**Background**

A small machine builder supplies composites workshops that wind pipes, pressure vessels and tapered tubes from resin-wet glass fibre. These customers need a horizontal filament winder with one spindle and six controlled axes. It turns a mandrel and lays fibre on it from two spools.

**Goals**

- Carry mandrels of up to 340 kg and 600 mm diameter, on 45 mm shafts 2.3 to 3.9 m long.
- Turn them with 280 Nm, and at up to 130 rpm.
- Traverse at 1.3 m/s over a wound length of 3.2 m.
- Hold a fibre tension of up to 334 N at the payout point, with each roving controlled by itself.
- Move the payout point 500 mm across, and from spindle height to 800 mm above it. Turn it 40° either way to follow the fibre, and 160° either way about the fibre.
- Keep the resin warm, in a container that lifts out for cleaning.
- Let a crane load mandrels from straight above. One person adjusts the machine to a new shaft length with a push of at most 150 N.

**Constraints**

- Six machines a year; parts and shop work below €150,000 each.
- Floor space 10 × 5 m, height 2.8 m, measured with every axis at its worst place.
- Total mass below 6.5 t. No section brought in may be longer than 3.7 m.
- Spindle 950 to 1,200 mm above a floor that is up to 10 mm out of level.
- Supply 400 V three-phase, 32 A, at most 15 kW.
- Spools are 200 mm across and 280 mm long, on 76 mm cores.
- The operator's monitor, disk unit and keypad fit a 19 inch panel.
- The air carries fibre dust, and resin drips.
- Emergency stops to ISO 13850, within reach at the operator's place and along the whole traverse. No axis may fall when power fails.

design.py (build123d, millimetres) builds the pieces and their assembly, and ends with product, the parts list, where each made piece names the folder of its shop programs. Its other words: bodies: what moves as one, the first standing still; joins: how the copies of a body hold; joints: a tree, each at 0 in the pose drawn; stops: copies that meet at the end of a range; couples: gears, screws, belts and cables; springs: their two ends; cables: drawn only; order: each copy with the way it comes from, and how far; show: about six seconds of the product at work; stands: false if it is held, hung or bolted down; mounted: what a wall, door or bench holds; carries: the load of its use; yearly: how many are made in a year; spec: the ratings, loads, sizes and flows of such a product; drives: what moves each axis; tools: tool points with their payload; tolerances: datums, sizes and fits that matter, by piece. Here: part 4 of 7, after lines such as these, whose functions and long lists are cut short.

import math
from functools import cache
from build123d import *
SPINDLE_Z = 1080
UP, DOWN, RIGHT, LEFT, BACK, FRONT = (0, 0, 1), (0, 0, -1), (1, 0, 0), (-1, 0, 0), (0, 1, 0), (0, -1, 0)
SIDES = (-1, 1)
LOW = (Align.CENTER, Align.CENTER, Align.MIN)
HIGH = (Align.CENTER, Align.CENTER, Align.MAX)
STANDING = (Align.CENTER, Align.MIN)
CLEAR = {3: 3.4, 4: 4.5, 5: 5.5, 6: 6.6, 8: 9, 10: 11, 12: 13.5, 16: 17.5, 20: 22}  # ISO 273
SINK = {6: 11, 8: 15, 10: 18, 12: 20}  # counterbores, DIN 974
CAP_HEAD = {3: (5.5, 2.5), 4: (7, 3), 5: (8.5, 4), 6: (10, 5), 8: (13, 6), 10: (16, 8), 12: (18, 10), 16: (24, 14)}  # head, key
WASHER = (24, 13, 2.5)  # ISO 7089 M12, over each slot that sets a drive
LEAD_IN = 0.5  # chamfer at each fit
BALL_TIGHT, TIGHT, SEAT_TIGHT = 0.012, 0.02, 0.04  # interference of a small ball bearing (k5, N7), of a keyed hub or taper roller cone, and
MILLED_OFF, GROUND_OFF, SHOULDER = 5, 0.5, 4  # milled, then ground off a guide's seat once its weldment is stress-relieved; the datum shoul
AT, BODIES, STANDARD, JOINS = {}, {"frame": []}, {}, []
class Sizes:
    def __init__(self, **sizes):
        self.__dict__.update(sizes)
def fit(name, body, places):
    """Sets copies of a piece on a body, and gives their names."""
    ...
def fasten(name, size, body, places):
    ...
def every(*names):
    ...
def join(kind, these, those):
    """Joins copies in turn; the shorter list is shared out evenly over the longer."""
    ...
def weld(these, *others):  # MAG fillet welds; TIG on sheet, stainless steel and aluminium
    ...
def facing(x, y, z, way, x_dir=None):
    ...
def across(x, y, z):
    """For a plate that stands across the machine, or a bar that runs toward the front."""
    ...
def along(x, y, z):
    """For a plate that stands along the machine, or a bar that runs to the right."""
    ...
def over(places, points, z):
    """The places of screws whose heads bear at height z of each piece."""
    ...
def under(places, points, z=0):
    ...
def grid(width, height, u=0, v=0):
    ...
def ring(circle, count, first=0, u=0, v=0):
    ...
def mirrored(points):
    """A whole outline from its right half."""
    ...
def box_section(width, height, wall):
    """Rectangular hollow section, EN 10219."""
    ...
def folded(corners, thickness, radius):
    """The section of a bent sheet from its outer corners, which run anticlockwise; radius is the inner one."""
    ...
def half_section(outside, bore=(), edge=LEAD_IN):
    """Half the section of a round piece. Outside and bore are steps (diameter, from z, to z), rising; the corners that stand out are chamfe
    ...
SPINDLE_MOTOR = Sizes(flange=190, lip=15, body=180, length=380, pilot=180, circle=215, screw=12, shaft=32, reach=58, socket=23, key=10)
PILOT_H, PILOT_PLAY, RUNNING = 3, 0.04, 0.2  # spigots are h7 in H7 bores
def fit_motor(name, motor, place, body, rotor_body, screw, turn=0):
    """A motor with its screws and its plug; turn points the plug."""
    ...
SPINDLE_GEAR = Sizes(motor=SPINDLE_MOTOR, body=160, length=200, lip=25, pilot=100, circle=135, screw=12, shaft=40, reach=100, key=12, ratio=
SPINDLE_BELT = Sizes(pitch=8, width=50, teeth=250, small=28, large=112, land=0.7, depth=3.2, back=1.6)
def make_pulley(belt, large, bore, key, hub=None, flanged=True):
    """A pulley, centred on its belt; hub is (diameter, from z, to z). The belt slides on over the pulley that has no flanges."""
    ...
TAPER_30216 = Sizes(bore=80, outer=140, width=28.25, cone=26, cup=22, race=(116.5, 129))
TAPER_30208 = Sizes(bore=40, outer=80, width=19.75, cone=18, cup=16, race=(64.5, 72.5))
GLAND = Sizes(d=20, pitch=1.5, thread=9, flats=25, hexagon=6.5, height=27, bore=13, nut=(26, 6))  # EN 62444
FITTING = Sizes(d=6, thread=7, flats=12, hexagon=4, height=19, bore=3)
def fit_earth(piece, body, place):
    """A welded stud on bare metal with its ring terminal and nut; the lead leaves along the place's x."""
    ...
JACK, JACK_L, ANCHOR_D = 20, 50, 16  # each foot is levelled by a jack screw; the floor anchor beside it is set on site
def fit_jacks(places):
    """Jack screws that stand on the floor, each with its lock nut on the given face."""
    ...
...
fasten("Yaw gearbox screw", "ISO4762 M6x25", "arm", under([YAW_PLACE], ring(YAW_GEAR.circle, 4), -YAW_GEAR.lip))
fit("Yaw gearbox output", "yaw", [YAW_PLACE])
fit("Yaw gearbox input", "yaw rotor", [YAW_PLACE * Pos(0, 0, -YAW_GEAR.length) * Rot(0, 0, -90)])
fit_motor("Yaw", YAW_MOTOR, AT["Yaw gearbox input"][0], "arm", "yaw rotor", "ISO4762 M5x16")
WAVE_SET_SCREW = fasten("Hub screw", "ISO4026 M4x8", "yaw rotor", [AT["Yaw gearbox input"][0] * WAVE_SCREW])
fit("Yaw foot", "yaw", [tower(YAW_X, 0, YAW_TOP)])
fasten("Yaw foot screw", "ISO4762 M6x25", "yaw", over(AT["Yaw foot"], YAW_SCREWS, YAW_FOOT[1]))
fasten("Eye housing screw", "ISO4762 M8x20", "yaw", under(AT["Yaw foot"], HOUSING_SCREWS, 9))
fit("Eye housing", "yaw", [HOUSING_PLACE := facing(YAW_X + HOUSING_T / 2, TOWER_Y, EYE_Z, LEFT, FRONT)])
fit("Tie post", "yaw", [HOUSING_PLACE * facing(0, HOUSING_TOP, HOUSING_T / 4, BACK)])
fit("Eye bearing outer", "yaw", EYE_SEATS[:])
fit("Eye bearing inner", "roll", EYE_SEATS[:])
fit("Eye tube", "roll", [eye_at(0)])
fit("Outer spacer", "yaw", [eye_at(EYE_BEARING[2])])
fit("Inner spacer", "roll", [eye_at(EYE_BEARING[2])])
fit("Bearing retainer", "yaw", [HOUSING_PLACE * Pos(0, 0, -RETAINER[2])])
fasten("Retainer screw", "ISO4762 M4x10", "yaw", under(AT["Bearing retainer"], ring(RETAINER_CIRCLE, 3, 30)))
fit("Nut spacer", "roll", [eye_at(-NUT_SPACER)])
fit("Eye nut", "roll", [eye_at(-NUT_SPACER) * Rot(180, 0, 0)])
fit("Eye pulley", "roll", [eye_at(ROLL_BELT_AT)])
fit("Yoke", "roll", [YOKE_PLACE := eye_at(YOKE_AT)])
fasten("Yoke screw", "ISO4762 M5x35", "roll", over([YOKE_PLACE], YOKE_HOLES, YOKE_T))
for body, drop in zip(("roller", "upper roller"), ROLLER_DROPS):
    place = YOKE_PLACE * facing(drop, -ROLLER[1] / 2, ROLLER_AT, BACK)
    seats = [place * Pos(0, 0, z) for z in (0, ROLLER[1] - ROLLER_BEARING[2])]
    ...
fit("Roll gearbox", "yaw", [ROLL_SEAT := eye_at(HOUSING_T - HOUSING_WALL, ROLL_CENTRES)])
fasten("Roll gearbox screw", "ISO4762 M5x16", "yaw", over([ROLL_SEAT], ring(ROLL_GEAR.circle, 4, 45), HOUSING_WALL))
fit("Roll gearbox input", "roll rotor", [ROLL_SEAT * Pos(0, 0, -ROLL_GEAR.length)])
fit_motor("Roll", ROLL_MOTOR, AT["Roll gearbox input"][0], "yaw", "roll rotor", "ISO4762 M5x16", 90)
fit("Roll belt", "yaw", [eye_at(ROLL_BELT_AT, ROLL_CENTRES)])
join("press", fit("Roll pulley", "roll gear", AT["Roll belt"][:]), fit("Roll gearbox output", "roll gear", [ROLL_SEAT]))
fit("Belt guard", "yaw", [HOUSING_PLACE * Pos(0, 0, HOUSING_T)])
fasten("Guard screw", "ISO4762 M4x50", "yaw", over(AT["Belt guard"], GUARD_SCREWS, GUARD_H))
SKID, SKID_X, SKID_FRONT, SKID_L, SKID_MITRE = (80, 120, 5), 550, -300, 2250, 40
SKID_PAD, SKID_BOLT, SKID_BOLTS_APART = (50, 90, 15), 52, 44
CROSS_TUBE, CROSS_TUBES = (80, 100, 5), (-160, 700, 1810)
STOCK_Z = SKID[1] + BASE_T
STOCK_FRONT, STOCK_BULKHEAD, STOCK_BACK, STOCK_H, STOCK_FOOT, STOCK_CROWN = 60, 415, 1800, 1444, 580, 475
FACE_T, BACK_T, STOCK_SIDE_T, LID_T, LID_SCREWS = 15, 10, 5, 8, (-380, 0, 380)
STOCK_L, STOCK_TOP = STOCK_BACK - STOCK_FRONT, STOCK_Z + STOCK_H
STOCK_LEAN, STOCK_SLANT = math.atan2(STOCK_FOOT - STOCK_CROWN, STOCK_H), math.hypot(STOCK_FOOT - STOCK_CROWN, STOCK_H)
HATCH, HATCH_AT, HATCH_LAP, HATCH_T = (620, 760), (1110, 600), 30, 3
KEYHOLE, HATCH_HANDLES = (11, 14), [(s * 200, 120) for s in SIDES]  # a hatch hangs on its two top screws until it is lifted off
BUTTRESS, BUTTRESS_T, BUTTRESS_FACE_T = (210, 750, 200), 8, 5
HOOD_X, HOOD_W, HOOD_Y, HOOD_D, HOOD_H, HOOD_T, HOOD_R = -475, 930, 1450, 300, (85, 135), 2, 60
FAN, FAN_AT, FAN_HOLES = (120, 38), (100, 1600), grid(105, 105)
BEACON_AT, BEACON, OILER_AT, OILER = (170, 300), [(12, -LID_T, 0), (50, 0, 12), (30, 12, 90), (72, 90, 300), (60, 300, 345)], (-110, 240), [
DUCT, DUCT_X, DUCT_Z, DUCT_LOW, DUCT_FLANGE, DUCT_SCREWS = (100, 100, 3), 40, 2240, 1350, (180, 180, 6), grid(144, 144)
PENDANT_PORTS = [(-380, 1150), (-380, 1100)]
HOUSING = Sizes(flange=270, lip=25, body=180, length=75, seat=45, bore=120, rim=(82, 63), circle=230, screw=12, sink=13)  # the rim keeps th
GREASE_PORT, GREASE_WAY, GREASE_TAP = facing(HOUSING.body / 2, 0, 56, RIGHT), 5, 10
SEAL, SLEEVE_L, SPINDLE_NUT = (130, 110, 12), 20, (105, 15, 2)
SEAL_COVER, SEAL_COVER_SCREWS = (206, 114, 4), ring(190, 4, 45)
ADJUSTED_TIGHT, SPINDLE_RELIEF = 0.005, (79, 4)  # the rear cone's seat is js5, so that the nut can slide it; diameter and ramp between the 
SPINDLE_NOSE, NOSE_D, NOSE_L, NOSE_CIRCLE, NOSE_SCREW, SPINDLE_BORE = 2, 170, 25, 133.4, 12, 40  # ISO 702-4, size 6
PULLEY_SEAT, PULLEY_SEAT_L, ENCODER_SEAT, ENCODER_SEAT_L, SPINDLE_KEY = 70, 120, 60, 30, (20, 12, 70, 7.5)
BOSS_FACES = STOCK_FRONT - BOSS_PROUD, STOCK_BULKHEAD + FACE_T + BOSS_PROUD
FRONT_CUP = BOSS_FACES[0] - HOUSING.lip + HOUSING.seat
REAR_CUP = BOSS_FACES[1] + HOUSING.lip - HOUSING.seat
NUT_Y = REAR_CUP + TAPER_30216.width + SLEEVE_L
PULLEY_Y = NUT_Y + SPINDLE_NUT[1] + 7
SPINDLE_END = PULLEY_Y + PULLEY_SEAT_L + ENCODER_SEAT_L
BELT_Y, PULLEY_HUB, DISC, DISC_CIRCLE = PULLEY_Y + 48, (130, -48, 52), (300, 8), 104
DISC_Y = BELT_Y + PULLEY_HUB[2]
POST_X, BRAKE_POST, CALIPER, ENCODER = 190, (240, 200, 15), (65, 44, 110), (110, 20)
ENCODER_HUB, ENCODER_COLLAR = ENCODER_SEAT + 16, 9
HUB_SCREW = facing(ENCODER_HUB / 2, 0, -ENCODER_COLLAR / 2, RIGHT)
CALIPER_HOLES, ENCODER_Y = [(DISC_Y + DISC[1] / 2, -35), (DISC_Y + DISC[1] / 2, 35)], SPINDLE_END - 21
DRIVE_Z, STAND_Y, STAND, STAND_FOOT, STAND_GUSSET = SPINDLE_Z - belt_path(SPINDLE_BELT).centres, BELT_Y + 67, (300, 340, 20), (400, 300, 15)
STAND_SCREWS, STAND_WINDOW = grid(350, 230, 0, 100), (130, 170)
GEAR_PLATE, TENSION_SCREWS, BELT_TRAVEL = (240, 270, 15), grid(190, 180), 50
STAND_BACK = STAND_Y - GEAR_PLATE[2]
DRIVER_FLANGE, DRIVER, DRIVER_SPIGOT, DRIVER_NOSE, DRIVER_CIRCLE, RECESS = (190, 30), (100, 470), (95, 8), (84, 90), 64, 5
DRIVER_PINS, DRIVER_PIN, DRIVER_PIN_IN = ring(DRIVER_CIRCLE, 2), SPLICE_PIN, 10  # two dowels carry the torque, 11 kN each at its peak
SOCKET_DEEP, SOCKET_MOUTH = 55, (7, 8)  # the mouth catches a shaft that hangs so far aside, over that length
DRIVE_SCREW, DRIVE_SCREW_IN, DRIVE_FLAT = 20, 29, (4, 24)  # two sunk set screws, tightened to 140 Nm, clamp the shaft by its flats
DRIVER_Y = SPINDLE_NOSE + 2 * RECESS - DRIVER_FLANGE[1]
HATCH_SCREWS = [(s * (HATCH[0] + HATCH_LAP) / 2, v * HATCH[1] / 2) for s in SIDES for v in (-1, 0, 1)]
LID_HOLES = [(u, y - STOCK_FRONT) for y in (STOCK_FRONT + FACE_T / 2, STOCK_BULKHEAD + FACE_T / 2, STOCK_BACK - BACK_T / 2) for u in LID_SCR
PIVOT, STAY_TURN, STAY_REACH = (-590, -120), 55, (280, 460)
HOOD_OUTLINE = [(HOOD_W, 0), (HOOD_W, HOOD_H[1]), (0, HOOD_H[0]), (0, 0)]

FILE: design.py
def make_hood_front():
    with BuildPart() as cheek:
        with BuildSketch() as outline:
            Polygon(*HOOD_OUTLINE, align=None)
            fillet(outline.vertices().sort_by(Axis.Y)[2:], HOOD_R + HOOD_T)
        extrude(amount=HOOD_T)
    return cheek.part


def make_hood_back():
    with BuildPart() as cheek:
        add(make_hood_front())
        with BuildSketch():
            with Locations((0.6 * HOOD_W, HOOD_H[0] / 2 + 8)), GridLocations(220, 18, 2, 4):
                SlotOverall(200, 8)  # air outlet
        extrude(amount=HOOD_T, mode=Mode.SUBTRACT)
    return cheek.part


def make_fan():
    side, depth = FAN
    with BuildPart() as fan:
        with BuildSketch():
            RectangleRounded(side, side, 6)
            with Locations(*FAN_HOLES):
                Circle(CLEAR[4] / 2, mode=Mode.SUBTRACT)
            Circle(side / 2 - 3, mode=Mode.SUBTRACT)
            Circle(side / 5)
            Rectangle(side - 4, 6)
            Rectangle(6, side - 4)
        extrude(amount=depth)
    return fan.part


def make_turned_unit(steps):
    with BuildPart() as unit:
        revolve(half_section(steps, edge=1))
    return unit.part


HOUSING_BORES = [(TAPER_30216.outer - SEAT_TIGHT, 0, HOUSING.seat), (HOUSING.bore, HOUSING.seat, HOUSING.rim[1]), (*HOUSING.rim, HOUSING.length)]


@cache
def make_bearing_housing():
    """z runs inward from the flange's outer face."""
    with BuildPart() as housing:
        revolve(half_section([(HOUSING.flange, 0, HOUSING.lip), (HOUSING.body - PILOT_PLAY, HOUSING.lip, HOUSING.length)], HOUSING_BORES, edge=1))
        with Locations(GREASE_PORT):
            Hole(FITTING.d / 2, GREASE_TAP)
            Hole(GREASE_WAY / 2, HOUSING.body / 4)
        with Locations(*under([Pos()], ring(HOUSING.circle, 6))):
            CounterBoreHole(CLEAR[HOUSING.screw] / 2, SINK[HOUSING.screw] / 2, HOUSING.sink)
        with Locations(*SEAL_COVER_SCREWS):
            Hole(3, 12)
    return housing.part


@cache
def make_seal_cover():
    """The seal is pressed against its shoulder on the bench; its screws lie outside the spindle's nose."""
    d, throat, thickness = SEAL_COVER
    with BuildPart() as cover:
        revolve(half_section([(d, -thickness, 0), (TAPER_30216.outer - RUNNING, 0, SEAL[2])], [(throat, -thickness, 0), (SEAL[0], 0, SEAL[2])]))
        with Locations(*SEAL_COVER_SCREWS):
            Hole(CLEAR[6] / 2)
    return cover.part


# The spindle's steps from its nose: flange, seal collar, bearing seats, sleeve seat and thread, pulley seat, encoder seat
SPINDLE_STEPS = [(d, a - SPINDLE_NOSE, b - SPINDLE_NOSE) for d, a, b in [
    (NOSE_D - PILOT_PLAY, SPINDLE_NOSE, SPINDLE_NOSE + NOSE_L), (SEAL[1], SPINDLE_NOSE + NOSE_L, FRONT_CUP - TAPER_30216.width),
    (TAPER_30216.bore + SEAT_TIGHT, FRONT_CUP - TAPER_30216.width, FRONT_CUP + 2), (TAPER_30216.bore + ADJUSTED_TIGHT, FRONT_CUP + 2, NUT_Y - SLEEVE_L), (TAPER_30216.bore, NUT_Y - SLEEVE_L, PULLEY_Y),
    (PULLEY_SEAT, PULLEY_Y, PULLEY_Y + PULLEY_SEAT_L), (ENCODER_SEAT, PULLEY_Y + PULLEY_SEAT_L, SPINDLE_END)]]
KEY_AT = facing(PULLEY_SEAT / 2 - SPINDLE_KEY[3], 0, BELT_Y - SPINDLE_NOSE, RIGHT, UP)
RELIEF_LINE = [(d / 2, y - SPINDLE_NOSE) for d, y in [
    (2 * TAPER_30216.bore - SPINDLE_RELIEF[0], FRONT_CUP - SPINDLE_RELIEF[1]), (SPINDLE_RELIEF[0], FRONT_CUP + SPINDLE_RELIEF[1]),
    (SPINDLE_RELIEF[0], REAR_CUP - SPINDLE_RELIEF[1]), (2 * TAPER_30216.bore - SPINDLE_RELIEF[0], REAR_CUP + SPINDLE_RELIEF[1])]]


def make_spindle(relieved=True):
    with BuildPart() as spindle:
        revolve(half_section(SPINDLE_STEPS, [(SPINDLE_BORE, 0, SPINDLE_END - SPINDLE_NOSE)], edge=1))
        if relieved:
            with BuildSketch(Plane.XZ):
                Polygon(*RELIEF_LINE, align=None)
            revolve(mode=Mode.SUBTRACT)
        with Locations(*ring(NOSE_CIRCLE, 6)):
            Hole(NOSE_SCREW / 2, NOSE_L + 1)
        with BuildSketch(Plane(KEY_AT)):
            SlotOverall(SPINDLE_KEY[2], SPINDLE_KEY[0] - TIGHT)  # P9
        extrude(amount=SPINDLE_KEY[1], mode=Mode.SUBTRACT)
    return spindle.part


def make_spindle_key():  # DIN 6885 A
    with BuildPart() as key:
        with BuildSketch():
            SlotOverall(SPINDLE_KEY[2], SPINDLE_KEY[0])
        extrude(amount=SPINDLE_KEY[1])
    return key.part


def make_seal_sleeve():
    with BuildPart() as sleeve:
        revolve(half_section([(SEAL[1], 0, SLEEVE_L)], [(TAPER_30216.bore + RUNNING, 0, SLEEVE_L)], edge=1))
    return sleeve.part


@cache
def make_shaft_seal():  # DIN 3760 A
    outer, lip, width = (SEAL[0] / 2, SEAL[1] / 2, SEAL[2])
    with BuildPart() as seal:
        with BuildSketch(Plane.XZ):
            Polygon((outer, 0), (outer, width), (outer - 3, width), (outer - 3, 3), (lip + 5, 3), (lip + 4, width - 1), (lip, width - 3), (lip + 2, 0), align=None)
        revolve()
    return seal.part


def make_spindle_pulley():
    with BuildPart() as pulley:
        add(make_pulley(SPINDLE_BELT, True, PULLEY_SEAT, SPINDLE_KEY[0], PULLEY_HUB, flanged=False))
        with PolarLocations(98, 6, 30):
            Hole(26)
        with Locations(*[(u, v, PULLEY_HUB[2]) for u, v in ring(DISC_CIRCLE, 4, 45)]):
            Hole(5, 20)
    return pulley.part


def make_brake_disc():
    with BuildPart() as disc:
        Cylinder(DISC[0] / 2, DISC[1], align=LOW)
        Hole(PULLEY_SEAT / 2 + LEAD_IN)
        with Locations(*ring(DISC_CIRCLE, 4, 45)):
            Hole(CLEAR[10] / 2)
    return disc.part


POST_Y = STOCK_BULKHEAD + FACE_T
POST_HOLES = [(y - POST_Y, v) for y, v in CALIPER_HOLES] + [(ENCODER_Y + ENCODER[1] / 2 - POST_Y, 0)]


def make_brake_post():
    with BuildPart() as post:
        Box(*BRAKE_POST, align=(Align.MIN, Align.CENTER, Align.MIN))
        with Locations(*POST_HOLES):
            Hole(CLEAR[10] / 2)
    return post.part


def make_caliper():
    """Its back is x = 0, and the disc runs about y = 0."""
    with BuildPart() as caliper:
        Box(*CALIPER, align=(Align.MAX, Align.CENTER, Align.CENTER))
        with Locations((DISC[0] / 2 + 3 - POST_X, 0, 0)):
            Box(CALIPER[0], DISC[1] + 1, CALIPER[2], align=(Align.MAX, Align.CENTER, Align.CENTER), mode=Mode.SUBTRACT)
        with Locations(*[facing(0, 0, v, RIGHT) for _, v in CALIPER_HOLES]):
            Hole(5, 20)
    return caliper.part


def make_encoder():
    d, width = ENCODER
    with BuildPart() as encoder:
        Cylinder(d / 2, width, align=LOW)
        Box(POST_X, 30, width, align=(Align.MIN, Align.CENTER, Align.MIN))  # torque arm
        Hole(ENCODER_HUB / 2 + RUNNING)
        with Locations(facing(POST_X, 0, width / 2, RIGHT)):
            Hole(5, 20)
    return encoder.part


def make_encoder_hub():
    with BuildPart() as hub:
        revolve(half_section([(ENCODER_HUB, -ENCODER_COLLAR, ENCODER[1])], [(ENCODER_SEAT, -ENCODER_COLLAR, ENCODER[1])]))
        with Locations(HUB_SCREW):
            Hole(2, ENCODER_HUB / 2)
    return hub.part


def make_stand_foot():
    with BuildPart() as foot:
        with Locations((0, STAND_SCREWS[0][1] / 2 + STAND_SCREWS[1][1] / 2)):
            Box(*STAND_FOOT, align=LOW)
        with Locations(*STAND_SCREWS):
            Hole(CLEAR[10] / 2)
    return foot.part


def make_drive_stand():
    with BuildPart() as stand:
        with BuildSketch() as outline:
            with Locations((0, STOCK_Z + STAND_FOOT[2] - DRIVE_Z)):
                Rectangle(*STAND[:2], align=STANDING)
            chamfer(outline.vertices().group_by(Axis.Y)[-1], 30)
            RectangleRounded(*STAND_WINDOW, 15, mode=Mode.SUBTRACT)
        extrude(amount=STAND[2])
        with Locations(*TENSION_SCREWS):
            Hole(6)
    return stand.part


def make_gearbox_plate():
    """It slides down the stand to tighten the belt."""
    with BuildPart() as plate:
        with BuildSketch():
            RectangleRounded(*GEAR_PLATE[:2], 15)
            with Locations(*TENSION_SCREWS):
                SlotCenterToCenter(BELT_TRAVEL, CLEAR[12], 90, mode=Mode.SUBTRACT)
        extrude(amount=GEAR_PLATE[2])
        Hole(SPINDLE_GEAR.pilot / 2)
        with Locations(*ring(SPINDLE_GEAR.circle, 4, 45)):
            Hole(CLEAR[SPINDLE_GEAR.screw] / 2)
    return plate.part


@cache
def make_stand_gusset():
    length, height, thickness = STAND_GUSSET
    with BuildPart() as gusset:
        with BuildSketch():
            Polygon((0, 0), (length, 0), (length, 20), (20, height), (0, height), align=None)
        extrude(amount=thickness)
    return gusset.part


def make_driver_flange():
    d, width = DRIVER_FLANGE
    with BuildPart() as flange:
        revolve(half_section([(d, 0, width)], [(DRIVER_SPIGOT[0], 0, RECESS), (SPINDLE_BORE, RECESS, width - RECESS), (NOSE_D, width - RECESS, width)], edge=1))
        with Locations(*under([Pos()], ring(NOSE_CIRCLE, 6))):
            CounterBoreHole(CLEAR[NOSE_SCREW] / 2, SINK[NOSE_SCREW] / 2, NOSE_SCREW + 1)
        with Locations(*over([Pos()], ring(DRIVER_CIRCLE, 4, 45), width - RECESS)):
            CounterBoreHole(CLEAR[10] / 2, SINK[10] / 2, 11)
        with Locations(*DRIVER_PINS):
            Hole(DRIVER_PIN / 2)
    return flange.part


MANDREL_SHAFT = 45


def drive_screws(radius, z):
    return [facing(radius, 0, z, RIGHT), facing(0, radius, z, BACK)]


def make_driver():
    (d, length), (nose, nose_l), socket = DRIVER, DRIVER_NOSE, MANDREL_SHAFT / 2 + 0.05
    radius, spigot = d / 2, (DRIVER_SPIGOT[0] - PILOT_PLAY) / 2
    with BuildPart() as driver:
        with BuildSketch(Plane.XZ):
            Polygon((0, 0), (spigot - 1, 0), (spigot, 1), (spigot, DRIVER_SPIGOT[1]), (radius, DRIVER_SPIGOT[1] + 2), (radius, length - nose_l - 30), (nose / 2, length - nose_l), (nose / 2, length - 6), (nose / 2 - 6, length),
                    (socket + SOCKET_MOUTH[0], length), (socket, length - SOCKET_MOUTH[1]), (socket, length - SOCKET_DEEP), (0, length - SOCKET_DEEP), align=None)
        revolve()
        with Locations(*ring(DRIVER_CIRCLE, 4, 45)):
            Hole(5, 20)
        with Locations(*DRIVER_PINS):
            Hole(DRIVER_PIN / 2, DRIVER_PIN_IN + 4)
        with Locations(*drive_screws(nose / 2, length - DRIVE_SCREW_IN)):
            Hole(DRIVE_SCREW / 2, nose / 2 - DRIVE_SCREW * 0.75)
    return driver.part


fit("Skid", "frame", [across(s * SKID_X, SKID_FRONT + SKID_L, SKID[1] / 2) for s in SIDES])
fit("Cross tube", "frame", [along(SKID[0] / 2 - SKID_X, y, SKID[1] - CROSS_TUBE[1] / 2) for y in CROSS_TUBES])
STOCK_BASE = fit("Headstock base", "frame", [Pos(0, STAND_BACK, SKID[1])])
STOCK_WALLS = [*fit("Headstock front", "frame", [across(0, STOCK_FRONT + FACE_T, STOCK_Z)]), *fit("Headstock bulkhead", "frame", [across(0, POST_Y, STOCK_Z)]), *fit("Headstock back", "frame", [across(0, STOCK_BACK, STOCK_Z)])]
side_plane = lambda s: facing(s * STOCK_FOOT, STOCK_FRONT, STOCK_Z, (math.cos(STOCK_LEAN), 0, s * math.sin(STOCK_LEAN)), BACK)
fit("Headstock side", "frame", [side_plane(-1) * Pos(0, 0, -STOCK_SIDE_T), side_plane(1)])
fit("Buttress side", "frame", [along(x, STOCK_FRONT, STOCK_Z) for x in (-BUTTRESS[2] / 2, BUTTRESS[2] / 2 - BUTTRESS_T)])
fit("Buttress face", "frame", [facing(0, STOCK_FRONT - BUTTRESS[0], STOCK_Z, (0, -BUTTRESS[1], BUTTRESS[0]), RIGHT)])
fit("Brake post", "frame", [along(POST_X, POST_Y, SPINDLE_Z)])
for skid in every("Skid"):
    weld([skid], every("Cross tube"), STOCK_BASE)
for side in every("Headstock side"):
    weld([side], STOCK_WALLS, STOCK_BASE)
weld(STOCK_WALLS, STOCK_BASE)
weld(every("Buttress side"), STOCK_BASE, STOCK_WALLS[:1], every("Buttress face"))
weld(every("Brake post"), STOCK_WALLS[1:2])
weld(fit("Bearing boss", "frame", [across(0, BOSS_FACES[0], SPINDLE_Z), facing(0, BOSS_FACES[1], SPINDLE_Z, BACK, RIGHT)]), STOCK_WALLS[:2])
weld(fit("Skid pad", "frame", [Pos(s * SKID_X, SKID_FRONT + y, SKID[2]) * Rot(0, 0, turn) for s in SIDES for y, turn in ((SKID_BOLT, 180), (SKID_L - SKID_BOLT, 0))]), every("Skid"))
STOCK_EARTH = fit_earth(STOCK_WALLS[2:], "frame", facing(DUCT_X + 160, STOCK_BACK - BACK_T, DUCT_LOW - 150, FRONT, UP))

STOCK_JACKS = fit_jacks(over(AT["Skid pad"], [(0, SKID_BOLTS_APART / 2)], SKID_PAD[2]))
fit("Hatch", "frame", [side_plane(-1) * Pos(*HATCH_AT, -STOCK_SIDE_T) * Rot(0, 180, 0), side_plane(1) * Pos(*HATCH_AT, STOCK_SIDE_T)])
fasten("Hatch screw", "ISO7380 M5x8", "frame", over(AT["Hatch"], HATCH_SCREWS, HATCH_T))
HATCH_GRIPS = fit("Bow handle", "frame", [place * Rot(0, 0, 90) for place in over(AT["Hatch"], HATCH_HANDLES, HATCH_T)])
weld(HATCH_GRIPS, every("Hatch"))
LID_TOP = STOCK_TOP + LID_T
fit("Headstock lid", "frame", [Pos(0, STOCK_FRONT, STOCK_TOP)])
fasten("Lid screw", "ISO7380 M6x16", "frame", over(AT["Headstock lid"], LID_HOLES, LID_T))
fit("Hood wrap", "frame", [across(HOOD_X, HOOD_Y + HOOD_D, LID_TOP)])
HOOD_CHEEKS = fit("Hood front", "frame", [across(HOOD_X, HOOD_Y, LID_TOP)]) + fit("Hood back", "frame", [across(HOOD_X, HOOD_Y + HOOD_D + HOOD_T, LID_TOP)])
weld(HOOD_CHEEKS, every("Hood wrap"), every("Headstock lid"))
fit("Fan", "frame", [Pos(*FAN_AT, STOCK_TOP - FAN[1])])
fasten("Fan screw", "ISO4762 M4x45", "frame", under(AT["Fan"], FAN_HOLES))
fit("Beacon", "frame", [Pos(*BEACON_AT, LID_TOP)])
fit("Lubricator", "frame", [Pos(*OILER_AT, LID_TOP)])

# Spindle: two preloaded taper roller bearings, back to back
inward = lambda y, z=SPINDLE_Z: facing(0, y, z, BACK, UP)
outward = lambda y, z=SPINDLE_Z: facing(0, y, z, FRONT, UP)
fit("Bearing housing", "frame", under(AT["Bearing boss"], [(0, 0)], HOUSING.lip))
fit("Grease fitting", "frame", [place * GREASE_PORT for place in AT["Bearing housing"]])
fasten("Housing screw", "ISO4762 M12x30", "frame", under(AT["Bearing housing"], ring(HOUSING.circle, 6), HOUSING.sink))
join("press", fit("Spindle cup", "frame", [outward(FRONT_CUP), inward(REAR_CUP)]), every("Bearing housing"))
join("press", fit("Shaft seal", "frame", AT["Bearing housing"][:]), fit("Seal cover", "frame", AT["Bearing housing"][:]))
SEAL_BOLTS = fasten("Cover screw", "ISO7380 M6x12", "frame", under(AT["Seal cover"], SEAL_COVER_SCREWS, -SEAL_COVER[2]))
SPINDLE = fit("Spindle", "spindle", [SPINDLE_PLACE := inward(SPINDLE_NOSE)])
join("press", fit("Spindle cone", "spindle", AT["Spindle cup"][:]), SPINDLE)
fit("Seal sleeve", "spindle", [inward(NUT_Y - SLEEVE_L)])
fit("Spindle nut", "spindle", [inward(NUT_Y)])
join("press", fit("Spindle key", "spindle", [SPINDLE_PLACE * KEY_AT]) + fit("Spindle pulley", "spindle", [inward(BELT_Y)]), SPINDLE)
fit("Brake disc", "spindle", [inward(DISC_Y)])
fasten("Disc screw", "ISO4762 M10x25", "spindle", over(AT["Brake disc"], ring(DISC_CIRCLE, 4, 45), DISC[1]))
fit("Caliper", "frame", [Pos(POST_X, CALIPER_HOLES[0][0], SPINDLE_Z)])
fit("Encoder", "frame", [facing(0, ENCODER_Y, SPINDLE_Z, BACK, RIGHT)])
fit("Encoder hub", "spindle", AT["Encoder"][:])
ENCODER_SET_SCREW = fasten("Hub screw", "ISO4026 M4x8", "spindle", [AT["Encoder"][0] * HUB_SCREW])
fasten("Post screw", "ISO4762 M10x30", "frame", over(AT["Brake post"], POST_HOLES, BRAKE_POST[2]))
fit("Driver flange", "spindle", [inward(DRIVER_Y - RECESS)])
fit("Driver", "spindle", [outward(DRIVER_Y)])
fasten("Driver screw", "ISO4762 M10x25", "spindle", over(AT["Driver flange"], ring(DRIVER_CIRCLE, 4, 45), DRIVER_FLANGE[1] - RECESS - 11))
join("press", DRIVER_DOWELS := fasten("Splice dowel", "ISO2338 12x20", "spindle", over(AT["Driver flange"], DRIVER_PINS, RECESS - DRIVER_PIN_IN)), every("Driver flange"))
fasten("Flange screw", f"ISO4762 M{NOSE_SCREW}x30", "spindle", under(AT["Driver flange"], ring(NOSE_CIRCLE, 6), NOSE_SCREW + 1))

# Spindle drive, low in the frame: servo, planetary gearbox, toothed belt
fit("Stand foot", "frame", [Pos(0, STAND_BACK, STOCK_Z)])
fit("Drive stand", "frame", [across(0, STAND_BACK, DRIVE_Z)])
fit("Stand gusset", "frame", [along(s * (STAND[0] / 2 - 20) - STAND_GUSSET[2] / 2, STAND_BACK, STOCK_Z + STAND_FOOT[2]) for s in SIDES])
weld(every("Stand foot"), every("Drive stand", "Stand gusset"))
weld(every("Stand gusset"), every("Drive stand"))
fasten("Stand screw", "ISO4762 M10x25", "frame", over(AT["Stand foot"], STAND_SCREWS, STAND_FOOT[2]))
fit("Spindle gearbox", "frame", [DRIVE_SEAT := outward(STAND_Y, DRIVE_Z)])
fasten("Spindle gearbox screw", "ISO4762 M12x35", "frame", over([DRIVE_SEAT], ring(SPINDLE_GEAR.circle, 4, 45), GEAR_PLATE[2]))
fit("Gearbox plate", "frame", [across(0, STAND_Y, DRIVE_Z)])
STAND_WASHERS = fasten("Washer", "ISO7089 M12", "frame", under(AT["Gearbox plate"], TENSION_SCREWS))
fasten("Tension screw", "ISO4017 M12x35", "frame", under(AT["Gearbox plate"], TENSION_SCREWS, -WASHER[2]))
fit("Spindle gearbox input", "spindle rotor", [DRIVE_SEAT * Pos(0, 0, -SPINDLE_GEAR.length)])
fit_motor("Spindle", SPINDLE_MOTOR, AT["Spindle gearbox input"][0], "frame", "spindle rotor", "ISO4762 M12x35")
join("press", every("Spindle gearbox input"), every("Spindle rotor"))
fit("Spindle belt", "frame", [inward(BELT_Y, DRIVE_Z)])
join("press", fit("Drive pulley", "spindle gear", AT["Spindle belt"][:]), fit("Spindle gearbox output", "spindle gear", [DRIVE_SEAT]))


# ---------------------------------------------------------------- Tailstock and its floor rail

WAY_END, WAY_L, WAY_X, WAY_TUBE, WAY_BAR = -2130, 3300, 155, (120, 100, 5), (180, 20)  # the near end
SLEEPER, SLEEPER_IN, SLEEPER_PITCH, SLEEPER_JACK, SLEEPER_BOLT = (100, 20, 800), 70, 790, 355, 295
WAY_FLOOR, WAY_STOP_X = (490, 6), 35
WAY_T = WAY_BAR[1] - GROUND_OFF
WAY_Z, WAY_EDGE = SLEEPER[1] + WAY_FLOOR[1] + WAY_TUBE[1] + WAY_T, WAY_X + WAY_BAR[0] / 2
TAIL_Y, TAIL_BASE_HALF, TAIL_BASE, TAIL_BASE_T, TAIL_NOTCH, SHOES = -2760, 300, (-330, 520), 20, (130, 140), (-260, 450)
SHOE_L, SHOE_H, SHOE_IN, SHOE_OUT, SHOE_HEEL, SHOE_RELIEF, CLAMP_BOLT, SHOE_SCREWS, CLAMP = 140, 20, 80, 55, 37, 4, 18, [(-40, -45), (-40, 45)], (79, 80, 20)
LINER_T, LINER_LEG = 1.5, 14  # PTFE under and beside each shoe: 130 N move the tailstock
TAIL_Z = WAY_Z + SHOE_H + TAIL_BASE_T
POST, POST_GUSSET, POST_GUSSET_Y, ARCH = (180, 180, 8), (165, 180, 10), 65, (240, 35, 105, 15)
CAP, CAP_Z, PACKER_T = (240, 240, 25), 935, 20
HEAD_Y, HEAD_L, HEAD_R, HEAD_FOOT, HEAD_SCREWS = -2895, 195, 80, 25, grid(204, 120)
HEAD_DROP = SPINDLE_Z - CAP_Z - CAP[2] - PACKER_T
HANDLE, HANDLE_Z, HANDLE_DROOP, GRIP = (20, 200), 715, 20, (28, 120)
STATION, STATION_HOLES, STATION_Z = (110, 72, 55), [(-45, 0), (45, 0)], 800  # an emergency stop on the far side of the post
QUILL, QUILL_L, QUILL_TRAVEL, QUILL_KEY, QUILL_KEY_AT, QUILL_SLOT, QUILL_LOCK_AT, LOCK_TURN = 90, 186, 100, 10, 178, 5, 145, 50
QUILL_OUT = 75  # with the mandrel seated; 65 of it free the shaft from socket and centre
END_CAP, END_CAP_CIRCLE, FEED, FEED_COLLAR, FEED_L, FEED_KNOB = (134, 14), 112, 20, (32, 6), 140, (52, 32)
FEED_BAR, FEED_BAR_TURN = (12, 140, 25), 35  # across, radius, ball: it passes through knob and screw
THRUST, QUILL_KEY_L = (35, FEED + RUNNING, 4), 50  # needle bearing AXK 2035 with its washers
QUILL_HOME = HEAD_Y + PILOT_H + THRUST[2] + FEED_COLLAR[1] + 1
QUILL_Y = QUILL_HOME + QUILL_OUT
DRUM, DRUM_GAP, DRUM_RIB, DRUM_CIRCLE, DRUM_NUT, CENTRE, CENTRE_SPIGOT = (210, 67), 1, (68, 8), 106, (54, 9, 1.5), (130, 12, 40, 30), (11, 4)
DRUM_AT, DRUM_CONE = QUILL_L + DRUM_GAP, 2
DRUM_CUPS = DRUM_CONE + TAPER_30208.width, DRUM_CONE + TAPER_30208.width + DRUM_RIB[1]  # back to back, on both sides of the rib
DRUM_BORES = [(TAPER_30208.outer - SEAT_TIGHT, 0, DRUM_CUPS[0]), (DRUM_RIB[0], *DRUM_CUPS), (TAPER_30208.outer - SEAT_TIGHT, DRUM_CUPS[1], DRUM[1])]
DRUM_NUT_AT = DRUM_AT + DRUM_CUPS[1] + TAPER_30208.width
QUILL_STEPS = [(QUILL - PILOT_PLAY, 0, QUILL_L), (50, QUILL_L, DRUM_AT + DRUM_CONE),
               (TAPER_30208.bore + TIGHT, DRUM_AT + DRUM_CONE, DRUM_NUT_AT - 1), (TAPER_30208.bore, DRUM_NUT_AT - 1, DRUM_NUT_AT + DRUM_NUT[1] + 2)]
WAY_STOPS = [WAY_END - TAIL_Y - SHOES[1] - SHOE_L / 2 - CAP_HEAD[16][0] / 2, WAY_L - 40]
TAIL_TRAVEL = TAIL_Y + SHOES[0] - SHOE_L / 2 - (WAY_END - WAY_STOPS[1]) - CAP_HEAD[16][0] / 2


@cache
def make_sleeper():
    with BuildPart() as sleeper:
        Box(*SLEEPER, align=LOW)
        with Locations(*[facing(0, SLEEPER[1] / 2, SLEEPER[2] / 2 + s * SLEEPER_BOLT, BACK) for s in SIDES]):
            Hole(CLEAR[ANCHOR_D] / 2)
        with Locations(*[facing(0, SLEEPER[1] / 2, SLEEPER[2] / 2 + s * SLEEPER_JACK, BACK) for s in SIDES]):
            Hole(JACK / 2)
    return sleeper.part


def make_way_floor():
    with BuildPart() as floor:
        Box(WAY_FLOOR[0], WAY_L, WAY_FLOOR[1], align=(Align.CENTER, Align.MAX, Align.MIN))
    return floor.part


@cache
def make_way_tube():
    with BuildPart() as tube:
        extrude(box_section(*WAY_TUBE), amount=WAY_L)
    return tube.part


@cache
def make_way():
    with BuildPart() as way:
        Box(WAY_BAR[0], WAY_T, WAY_L, align=(Align.CENTER, Align.MIN, Align.MIN))
        with Locations(*[facing(u, WAY_T, z, BACK) for z in WAY_STOPS for u in (-WAY_STOP_X, WAY_STOP_X)]):
            Hole(8)
    return way.part


SHOE_PLACES = [Pos(s * WAY_EDGE, v) * Rot(0, 0, 90 - 90 * s) for v in SHOES for s in SIDES]


def make_tailstock_base():
    near, far = TAIL_BASE
    with BuildPart() as base:
        with BuildSketch() as outline:
            Polygon(*mirrored([(TAIL_BASE_HALF, near), (TAIL_BASE_HALF, far), (TAIL_NOTCH[0], far), (TAIL_NOTCH[0], far - TAIL_NOTCH[1])]), align=None)
            fillet(outline.vertices(), 10)
        extrude(amount=TAIL_BASE_T)
        with Locations(*over(SHOE_PLACES, SHOE_SCREWS, 0)):
            Hole(CLEAR[10] / 2)
        with Locations(*over(SHOE_PLACES, [(CLAMP_BOLT, 0)], 0)):
            Hole(CLEAR[16] / 2)
    return base.part


@cache
def make_shoe():
    """About the way's upper outer edge; the clamp's heel bears on its lowest strip."""
    with BuildPart() as shoe:
        with BuildSketch(Plane.XZ):
            Polygon((-SHOE_IN, LINER_T), (RUNNING + LINER_T, LINER_T), (RUNNING + LINER_T, SHOE_RELIEF - WAY_T), (SHOE_HEEL, SHOE_RELIEF - WAY_T),
                    (SHOE_HEEL, -WAY_T), (SHOE_OUT, -WAY_T), (SHOE_OUT, SHOE_H), (-SHOE_IN, SHOE_H), align=None)
        extrude(amount=SHOE_L / 2, both=True)
        with Locations(*SHOE_SCREWS):
            Hole(5)
        with Locations((CLAMP_BOLT, 0)):
            Hole(CLEAR[16] / 2)
    return shoe.part


@cache
def make_shoe_liner():
    with BuildPart() as liner:
        with BuildSketch(Plane.XZ):
            Polygon((-SHOE_IN, 0), (RUNNING, 0), (RUNNING, -LINER_LEG), (RUNNING + LINER_T, -LINER_LEG), (RUNNING + LINER_T, LINER_T), (-SHOE_IN, LINER_T), align=None)
        extrude(amount=SHOE_L / 2, both=True)
    return liner.part


@cache
def make_rail_clamp():
    with BuildPart() as clamp:
        with Locations((SHOE_OUT, 0)):
            Box(*CLAMP, align=(Align.MAX, Align.CENTER, Align.MIN))
        with Locations((CLAMP_BOLT, 0)):
            Hole(8)
    return clamp.part


STATION_AT = facing(0, POST[1] / 2, STATION_Z - TAIL_Z, BACK, UP)


def make_tailstock_post():
    with BuildPart() as post:
        extrude(box_section(*POST), amount=CAP_Z - TAIL_Z)
        with Locations(*over([STATION_AT], STATION_HOLES, 0)):
            Hole(2.5, POST[2] + 1)
    return post.part


def make_stop_station():
    with BuildPart() as station:
        add(make_terminal_box(STATION, STATION_HOLES, 5))
        revolve(half_section([(22, STATION[2], STATION[2] + 20), (40, STATION[2] + 20, STATION[2] + 34)], edge=2))
    return station.part


@cache
def make_post_gusset():
    length, height, thickness = POST_GUSSET
    with BuildPart() as gusset:
        with BuildSketch():
            Polygon((0, 0), (length, 0), (length, 15), (15, height), (0, height), align=None)
        extrude(amount=thickness)
    return gusset.part


def make_arch_rib():
    half, low, high, thickness = ARCH
    with BuildPart() as rib:
        with BuildSketch():
            with BuildLine():
                Polyline((-half, low), (-half, 0), (half, 0), (half, low))
                ThreePointArc((half, low), (0, high), (-half, low))
            make_face()
        extrude(amount=thickness)
    return rib.part


def make_post_cap():
    with BuildPart() as cap:
        with Locations((0, TAIL_Y - HEAD_Y - HEAD_L / 2 - 20)):
            Box(*CAP, align=LOW)
        with Locations(*HEAD_SCREWS):
            Hole(6)
    return cap.part


def make_head_packer():  # sets the centre's height
    with BuildPart() as packer:
        Box(CAP[0], HEAD_L, PACKER_T, align=LOW)
        with Locations(*HEAD_SCREWS):
            Hole(CLEAR[12] / 2)
    return packer.part

def make_push_handle():
    d, length = HANDLE
    droop = math.radians(HANDLE_DROOP)
    with BuildPart() as handle:
        Cylinder(d / 2, 2 * length)
        split(bisect_by=Plane((0, 0, 0), z_dir=(math.sin(droop), 0, math.cos(droop))))
    return handle.part


def make_grip():
    d, length = GRIP
    with BuildPart() as grip:
        revolve(half_section([(d, -length, 4)], edge=3))
        Cylinder(0.97 * HANDLE[0] / 2, length, align=HIGH, mode=Mode.SUBTRACT)
    return grip.part


def head_radial(turn, z):
    return Rot(0, 0, turn) * facing(0, HEAD_R, z, BACK)


def make_tailstock_head():
    """About the quill's axis: z runs from the rear face to the mandrel, y is up."""
    with BuildPart() as head:
        with BuildSketch() as outline:
            Polygon(*mirrored([(CAP[0] / 2, -HEAD_DROP), (CAP[0] / 2, HEAD_FOOT - HEAD_DROP), (HEAD_R, HEAD_FOOT - HEAD_DROP), (HEAD_R, 0)]), align=None)
            Circle(HEAD_R)
            fillet(outline.vertices().filter_by(lambda v: abs(abs(v.X) - HEAD_R) < 1 and v.Y < -1), 11)
        extrude(amount=HEAD_L)
        Hole(QUILL / 2)
        with Locations(*ring(END_CAP_CIRCLE, 4, 45)):
            Hole(4, 16)
        with Locations(*[facing(u, -HEAD_DROP, HEAD_L / 2 + v, FRONT) for u, v in HEAD_SCREWS]):
            Hole(CLEAR[12] / 2, HEAD_FOOT + 1)
        with Locations(head_radial(0, QUILL_KEY_AT), head_radial(-LOCK_TURN, QUILL_LOCK_AT)):
            Hole(QUILL_KEY / 2, HEAD_R)
    return head.part


QUILL_SLOT_AT = facing(0, QUILL / 2 - QUILL_SLOT, HEAD_Y + QUILL_KEY_AT - QUILL_HOME - QUILL_TRAVEL / 2, BACK, UP)


def make_quill():
    with BuildPart() as quill:
        revolve(half_section(QUILL_STEPS))
        Hole(FEED / 2, FEED_L + 4)
        with BuildSketch(Plane(QUILL_SLOT_AT)):
            SlotCenterToCenter(QUILL_TRAVEL, QUILL_KEY + RUNNING)
        extrude(amount=QUILL_SLOT, mode=Mode.SUBTRACT)
    return quill.part


def make_end_cap():
    d, thickness = END_CAP
    with BuildPart() as cap:
        revolve(half_section([(d, -thickness, 0), (QUILL - PILOT_PLAY, 0, PILOT_H)], [(FEED, -thickness, PILOT_H)]))
        with Locations(*ring(END_CAP_CIRCLE, 4, 45)):
            Hole(CLEAR[8] / 2)
    return cap.part


FEED_STEPS = [(FEED - PILOT_PLAY, -END_CAP[1] - PILOT_H - THRUST[2] - FEED_KNOB[1] - RUNNING, 0), (FEED_COLLAR[0], 0, FEED_COLLAR[1]), (FEED, FEED_COLLAR[1], FEED_COLLAR[1] + FEED_L)]
FEED_BAR_AT = FEED_STEPS[0][1] + FEED_KNOB[1] / 2


def make_feed_screw(drilled=True):
    with BuildPart() as screw:
        revolve(half_section(FEED_STEPS))
        if drilled:
            with Locations(facing(0, 0, FEED_BAR_AT, FRONT)):
                Hole(FEED_BAR[0] / 2)
    return screw.part


def make_feed_knob():
    d, length = FEED_KNOB
    with BuildPart() as knob:
        revolve(half_section([(d, 0, length)], [(FEED, 0, length)], edge=1))
        with Locations(facing(d / 2, 0, length / 2, RIGHT)):
            Hole(4, d / 2)
        with Locations(facing(0, 0, length / 2, FRONT)):
            Hole(FEED_BAR[0] / 2)
    return knob.part


def make_feed_bar():
    d, radius, ball = FEED_BAR
    with BuildPart() as bar:
        revolve(half_section([(d + TIGHT, 1 - FEED_KNOB[0] / 2, radius)]))
        with Locations((0, 0, radius)):
            Sphere(ball / 2)
    return bar.part


def make_lock_lever():
    stud = HEAD_R - QUILL / 2 + PILOT_PLAY / 2
    with BuildPart() as lever:
        revolve(half_section([(QUILL_KEY, -stud, 3), (22, 3, 42)]))
        with Locations((0, 0, 36)):  # it swings clear over the drum
            Box(78, 12, 9, align=(Align.MIN, Align.CENTER, Align.CENTER))
    return lever.part


def make_tail_drum():
    d, length = DRUM
    with BuildPart() as drum:
        revolve(half_section([(d, 0, length)], DRUM_BORES, edge=1))
        with Locations(*over([Pos()], ring(DRUM_CIRCLE, 4, 45), length)):
            Hole(4, 16)
    return drum.part


CENTRE_TIP, CENTRE_FLAT = CENTRE[1] + CENTRE[3] + CENTRE[2] / 2, 2


def centre_point(stock=0):
    _, lip, nose, reach = CENTRE
    return [(nose / 2, lip + reach + stock), (CENTRE_FLAT, CENTRE_TIP - CENTRE_FLAT + stock), (0, CENTRE_TIP - CENTRE_FLAT + stock)]


def make_tail_centre(stock=0):
    """A 90 degree centre, trued on the drum with a dial; stock is what the grinder takes off its point."""
    (flange, lip, nose, _), (deep, floor) = CENTRE, CENTRE_SPIGOT
    spigot, hollow = (TAPER_30208.outer - RUNNING) / 2, DRUM_RIB[0] / 2
    with BuildPart() as centre:
        with BuildSketch(Plane.XZ) as section:
            Polygon((0, -floor), (hollow, -floor), (hollow, -deep), (spigot - LEAD_IN, -deep), (spigot, LEAD_IN - deep), (spigot, 0), (flange / 2 - 1, 0), (flange / 2, 1),
                    (flange / 2, lip - 1), (flange / 2 - 1, lip), (nose / 2, lip), *centre_point(stock), align=None)
            for corner, radius in ((nose / 2, lip), 5), ((spigot, 0), 0.8), ((hollow, -floor), 0.8):
                fillet(section.vertices().sort_by_distance(corner)[0], radius)
        revolve()
        with Locations(*ring(DRUM_CIRCLE, 4, 45)):
            Hole(CLEAR[8] / 2)
    return centre.part


fit("Sleeper", "frame", [along(-SLEEPER[2] / 2, WAY_END - SLEEPER_IN - k * SLEEPER_PITCH, SLEEPER[1] / 2) for k in range(5)])
RAIL_JACKS = fit_jacks([Pos(s * SLEEPER_JACK, place.position.Y, SLEEPER[1]) for place in AT["Sleeper"] for s in SIDES])
fit("Way tube", "frame", [across(s * WAY_X, WAY_END, SLEEPER[1] + WAY_FLOOR[1] + WAY_TUBE[1] / 2) for s in SIDES])
weld(fit("Way", "frame", [across(s * WAY_X, WAY_END, WAY_Z - WAY_T) for s in SIDES]), every("Way tube"))
weld(fit("Way floor", "frame", [Pos(0, WAY_END, SLEEPER[1])]), every("Sleeper", "Way tube"))
fasten("Way stop", "ISO4762 M16x16", "frame", [Pos(s * (WAY_X + WAY_STOP_X), WAY_END - z, WAY_Z) for z in WAY_STOPS for s in SIDES])

TAIL_PLATE = fit("Tailstock base", "tailstock", [Pos(0, TAIL_Y, WAY_Z + SHOE_H)])
TAIL_POST = fit("Tailstock post", "tailstock", [Pos(0, TAIL_Y, TAIL_Z)])
fit("Post gusset", "tailstock", [Pos(0, TAIL_Y, TAIL_Z) * Rot(0, 0, turn) * across(POST[0] / 2, s * POST_GUSSET_Y + POST_GUSSET[2] / 2, 0) for turn in (0, 180) for s in SIDES])
fit("Arch rib", "tailstock", [across(0, TAIL_Y + SHOES[0] + ARCH[3] / 2, TAIL_Z)])
fit("Post cap", "tailstock", [Pos(0, HEAD_Y + HEAD_L / 2, CAP_Z)])
fit("Push handle", "tailstock", [Pos(-POST[0] / 2, TAIL_Y, HANDLE_Z) * Rot(0, -90 - HANDLE_DROOP, 0)])
weld(TAIL_POST, TAIL_PLATE, every("Post gusset", "Post cap", "Push handle"))
weld(TAIL_PLATE, every("Post gusset", "Arch rib"))
join("press", fit("Grip", "tailstock", over(AT["Push handle"], [(0, 0)], HANDLE[1])), every("Push handle"))
fit("Shoe", "tailstock", [Pos(0, TAIL_Y, WAY_Z) * place for place in SHOE_PLACES])
fasten("Shoe screw", "ISO4762 M10x35", "tailstock", over(AT["Shoe"], SHOE_SCREWS, TAIL_Z - WAY_Z))
join("glue", fit("Shoe liner", "tailstock", AT["Shoe"][:]), every("Shoe"))
fit("Stop station", "tailstock", [AT["Tailstock post"][0] * STATION_AT])
STATION_BOLTS = fasten("Arm box screw", "ISO4762 M5x12", "tailstock", over(AT["Stop station"], STATION_HOLES, 3))
fit("Rail clamp", "tailstock", over(AT["Shoe"], [(0, 0)], -WAY_T - CLAMP[2]))
fasten("Clamp bolt", "ISO4762 M16x80", "tailstock", over(AT["Shoe"], [(CLAMP_BOLT, 0)], TAIL_Z - WAY_Z))
tail_at = lambda y: facing(0, y, SPINDLE_Z, BACK, LEFT)
fit("Tailstock head", "tailstock", [HEAD_PLACE := tail_at(HEAD_Y)])
fit("Head packer", "tailstock", over(AT["Post cap"], [(0, 0)], CAP[2]))
fasten("Head screw", "ISO4762 M12x65", "tailstock", over(AT["Head packer"], HEAD_SCREWS, PACKER_T + HEAD_FOOT))
fit("End cap", "tailstock", [HEAD_PLACE])
fasten("End cap screw", "ISO4762 M8x25", "tailstock", under([HEAD_PLACE], ring(END_CAP_CIRCLE, 4, 45), -END_CAP[1]))
fasten("Key nut", f"ISO4032 M{QUILL_KEY}", "tailstock", [HEAD_PLACE * head_radial(0, QUILL_KEY_AT)])
fasten("Quill key", f"ISO4026 M{QUILL_KEY}x{QUILL_KEY_L}", "tailstock", over(AT["Key nut"], [(0, 0)], QUILL / 2 - QUILL_SLOT + 1 + QUILL_KEY_L - HEAD_R))  # it has a dog point
fit("Lock lever", "tailstock", [HEAD_PLACE * head_radial(-LOCK_TURN, QUILL_LOCK_AT) * Rot(0, 0, 180)])
fit("Thrust bearing", "tailstock", [tail_at(HEAD_Y + PILOT_H)])
fit("Feed screw", "feed screw", [tail_at(HEAD_Y + PILOT_H + THRUST[2]) * Rot(0, 0, FEED_BAR_TURN)])
fit("Feed knob", "feed screw", over(AT["Feed screw"], [(0, 0)], FEED_STEPS[0][1]))
join("press", fit("Feed bar", "feed screw", [AT["Feed knob"][0] * facing(0, 0, FEED_KNOB[1] / 2, FRONT)]), every("Feed knob", "Feed screw"))
fasten("Knob screw", "ISO4026 M8x16", "feed screw", [AT["Feed knob"][0] * facing(FEED_STEPS[0][0] / 2 + 16, 0, FEED_KNOB[1] / 2, RIGHT)])
fit("Quill", "quill", [tail_at(QUILL_Y)])
DRUM_SEATS = [tail_at(QUILL_Y + DRUM_AT + DRUM_CUPS[0]) * Rot(180, 0, 0), tail_at(QUILL_Y + DRUM_AT + DRUM_CUPS[1])]
join("press", fit("Tail cone", "quill", DRUM_SEATS[:]), every("Quill"))
fit("Drum nut", "quill", [tail_at(QUILL_Y + DRUM_NUT_AT)])
join("press", fit("Tail cup", "tail drum", DRUM_SEATS[:]), fit("Tail drum", "tail drum", [tail_at(QUILL_Y + DRUM_AT)]))
fit("Tail centre", "tail drum", [tail_at(CENTRE_Y := QUILL_Y + DRUM_AT + DRUM[1])])
fasten("Centre screw", "ISO4762 M8x25", "tail drum", over(AT["Tail centre"], ring(DRUM_CIRCLE, 4, 45), CENTRE[1]))


# ---------------------------------------------------------------- Mandrel: the work

MANDREL, MANDREL_WALL, MANDREL_Y, DOME_L, DOME_BOSS, DOME_SPIGOT, CENTRE_HOLE = (250, 1150), 5, -1040, 130, (80, 30), 15, (8, 25, 24)
SHAFT_Y = DRIVER_Y - DRIVER[1] + SOCKET_DEEP
SHAFT_L = SHAFT_Y - (CENTRE_Y + CENTRE_TIP - CENTRE_HOLE[2] / 2)

def make_mandrel_shaft():
    with BuildPart() as shaft:
        Cylinder(MANDREL_SHAFT / 2, SHAFT_L, align=LOW)
        with Locations((0, 0, SHAFT_L)):
            CounterSinkHole(CENTRE_HOLE[0] / 2, CENTRE_HOLE[2] / 2, CENTRE_HOLE[1], 90)
        with Locations(*[Rot(0, 0, turn) * Pos(MANDREL_SHAFT / 2, 0, SOCKET_DEEP - DRIVE_SCREW_IN) for turn in (0, 90)]):
            Box(2 * DRIVE_FLAT[0], MANDREL_SHAFT, DRIVE_FLAT[1], mode=Mode.SUBTRACT)
    return shaft.part


def make_mandrel_shell():
    with BuildPart() as shell:
        Cylinder(MANDREL[0] / 2, MANDREL[1], align=LOW)
        Hole(MANDREL[0] / 2 - MANDREL_WALL)
    return shell.part


@cache
def make_mandrel_dome():
    r, boss, bore = MANDREL[0] / 2, DOME_BOSS[0] / 2, MANDREL_SHAFT / 2 + 0.05
    crown, spigot = math.sqrt(r * r - boss * boss), r - MANDREL_WALL - RUNNING
    with BuildPart() as dome:
        with BuildSketch(Plane.XZ):
            with BuildLine():
                Polyline((boss, crown), (boss, DOME_L + DOME_BOSS[1]), (bore, DOME_L + DOME_BOSS[1]), (bore, -DOME_SPIGOT), (spigot, -DOME_SPIGOT), (spigot, 0), (r, 0))
                RadiusArc((r, 0), (boss, crown), -r)
            make_face()
        revolve()
    return dome.part


fit("Mandrel shaft", "spindle", [outward(SHAFT_Y)])
fit("Mandrel dome", "spindle", [inward(MANDREL_Y), outward(MANDREL_Y - MANDREL[1])])
weld(every("Mandrel dome"), every("Mandrel shaft"), fit("Mandrel shell", "spindle", [outward(MANDREL_Y)]))
fasten("Drive screw", f"ISO4026 M{DRIVE_SCREW}x{DRIVE_SCREW}", "spindle", [AT["Driver"][0] * at for at in drive_screws(MANDREL_SHAFT / 2 - DRIVE_FLAT[0] + DRIVE_SCREW, DRIVER[1] - DRIVE_SCREW_IN)])


# ---------------------------------------------------------------- Pendant, on a post between two stays at the headstock's corner

PENDANT, PENDANT_X, PENDANT_FRONT, PENDANT_Z, PENDANT_T, PENDANT_R, BEZEL_T = (560, 530, 300), -795, -260, 1044, 2, 2.5, 5
PANEL, PANEL_OPENING, PANEL_SCREWS = (483, 483, 3), (456, 456), grid(470, 400)  # IEC 60297, 19 inch
MONITOR = Sizes(at=(-76, 80), window=(276, 250), body=(300, 274), deep=240, holes=grid(288, 230))
READER = Sizes(at=(-84, -150), window=(256, 110), body=(280, 134), deep=160, holes=grid(268, 90))
KEYPAD = Sizes(at=(152, 80), body=(140, 280), deep=25, holes=grid(126, 264), key=(20, 15), keys=(46, 31, 3, 8))
BUTTONS, STOP_BUTTON, BUTTON_HOLE = [(90, -115), (90, -170), (135, -115), (135, -170)], (190, -160), 22.3  # IEC 60947-5-1
BUTTON_CAPS, BUTTON_NUT = [(22, 16), (40, 34)], (30, 22, 6)
PIVOT_PIN, PIVOT_POST, STAY_T, STAY_W, STAY_LOW, SWING, PENDANT_TURN = 16, 30, 12, 48, 950, 45, -10
SWING_PIN, SWING_PIN_R, SWING_SLOT, SWING_ARM_T, FRICTION_SCREW = 16, 48, 17.5, 6, (6, 16)
POST_L = LID_TOP - LEAD_IN - STAY_LOW - STAY_T
PENDANT_POSE = Pos(*PIVOT) * Rot(0, 0, PENDANT_TURN) * Pos(-PIVOT[0], -PIVOT[1])
PENDANT_TOP = PENDANT_Z + PENDANT[1]
PIVOT_ON_WRAP = (PIVOT[0] - PENDANT_X, PIVOT[1] - PENDANT_FRONT - BEZEL_T)
PENDANT_INLETS = [(PENDANT[2] - 70, z + 100 - PENDANT_Z) for _, z in PENDANT_PORTS]


def make_pendant_wrap():
    """Floor, back and roof; z runs along the pendant's width."""
    width, height, deep = PENDANT[0] - 2 * PENDANT_T, PENDANT[1], PENDANT[2] - BEZEL_T
    with BuildPart() as wrap:
        extrude(folded([(0, 0), (deep, 0), (deep, height), (0, height)], PENDANT_T, PENDANT_R), amount=width / 2, both=True)
        with Locations(facing(PIVOT_ON_WRAP[1], height, PIVOT_ON_WRAP[0], BACK)):
            Hole((PIVOT_POST + RUNNING) / 2)
    return wrap.part


def make_pendant_side():
    with BuildPart() as side:
        with BuildSketch() as outline:
            Rectangle(PENDANT[2] - BEZEL_T, PENDANT[1], align=Align.MIN)
            fillet(outline.vertices().group_by(Axis.X)[-1], PENDANT_R + PENDANT_T)
        extrude(amount=PENDANT_T)
    return side.part


def make_pendant_inlet_side():
    with BuildPart() as side:
        add(make_pendant_side())
        with Locations(*PENDANT_INLETS):
            Hole((GLAND.d + RUNNING) / 2)
    return side.part


def make_pendant_bezel():
    with BuildPart() as bezel:
        with BuildSketch():
            RectangleRounded(*PENDANT[:2], 3)
            RectangleRounded(*PANEL_OPENING, 3, mode=Mode.SUBTRACT)
        extrude(amount=BEZEL_T)
        with Locations(*PANEL_SCREWS):
            Hole(2.5)
    return bezel.part


UNIT_SCREWS = [(unit.at[0] + u, unit.at[1] + v) for unit in (MONITOR, READER, KEYPAD) for u, v in unit.holes]


def make_pendant_panel():
    with BuildPart() as panel:
        with BuildSketch():
            RectangleRounded(*PANEL[:2], 3)
            for unit in MONITOR, READER:
                with Locations(unit.at):
                    RectangleRounded(*unit.window, 8, mode=Mode.SUBTRACT)
            with Locations(KEYPAD.at), GridLocations(*KEYPAD.keys):
                RectangleRounded(*KEYPAD.key, 2, mode=Mode.SUBTRACT)
        extrude(amount=PANEL[2])
        with Locations(*PANEL_SCREWS):
            Hole(CLEAR[5] / 2)
        with Locations(*UNIT_SCREWS):
            Hole(CLEAR[4] / 2)
        with Locations(*BUTTONS, STOP_BUTTON):
            Hole(BUTTON_HOLE / 2)
    return panel.part


def panel_unit(unit, flange):
    with BuildPart() as part:
        Box(*unit.body, flange, align=HIGH)
        with Locations(*unit.holes):
            Hole(2, 9)
    return part.part
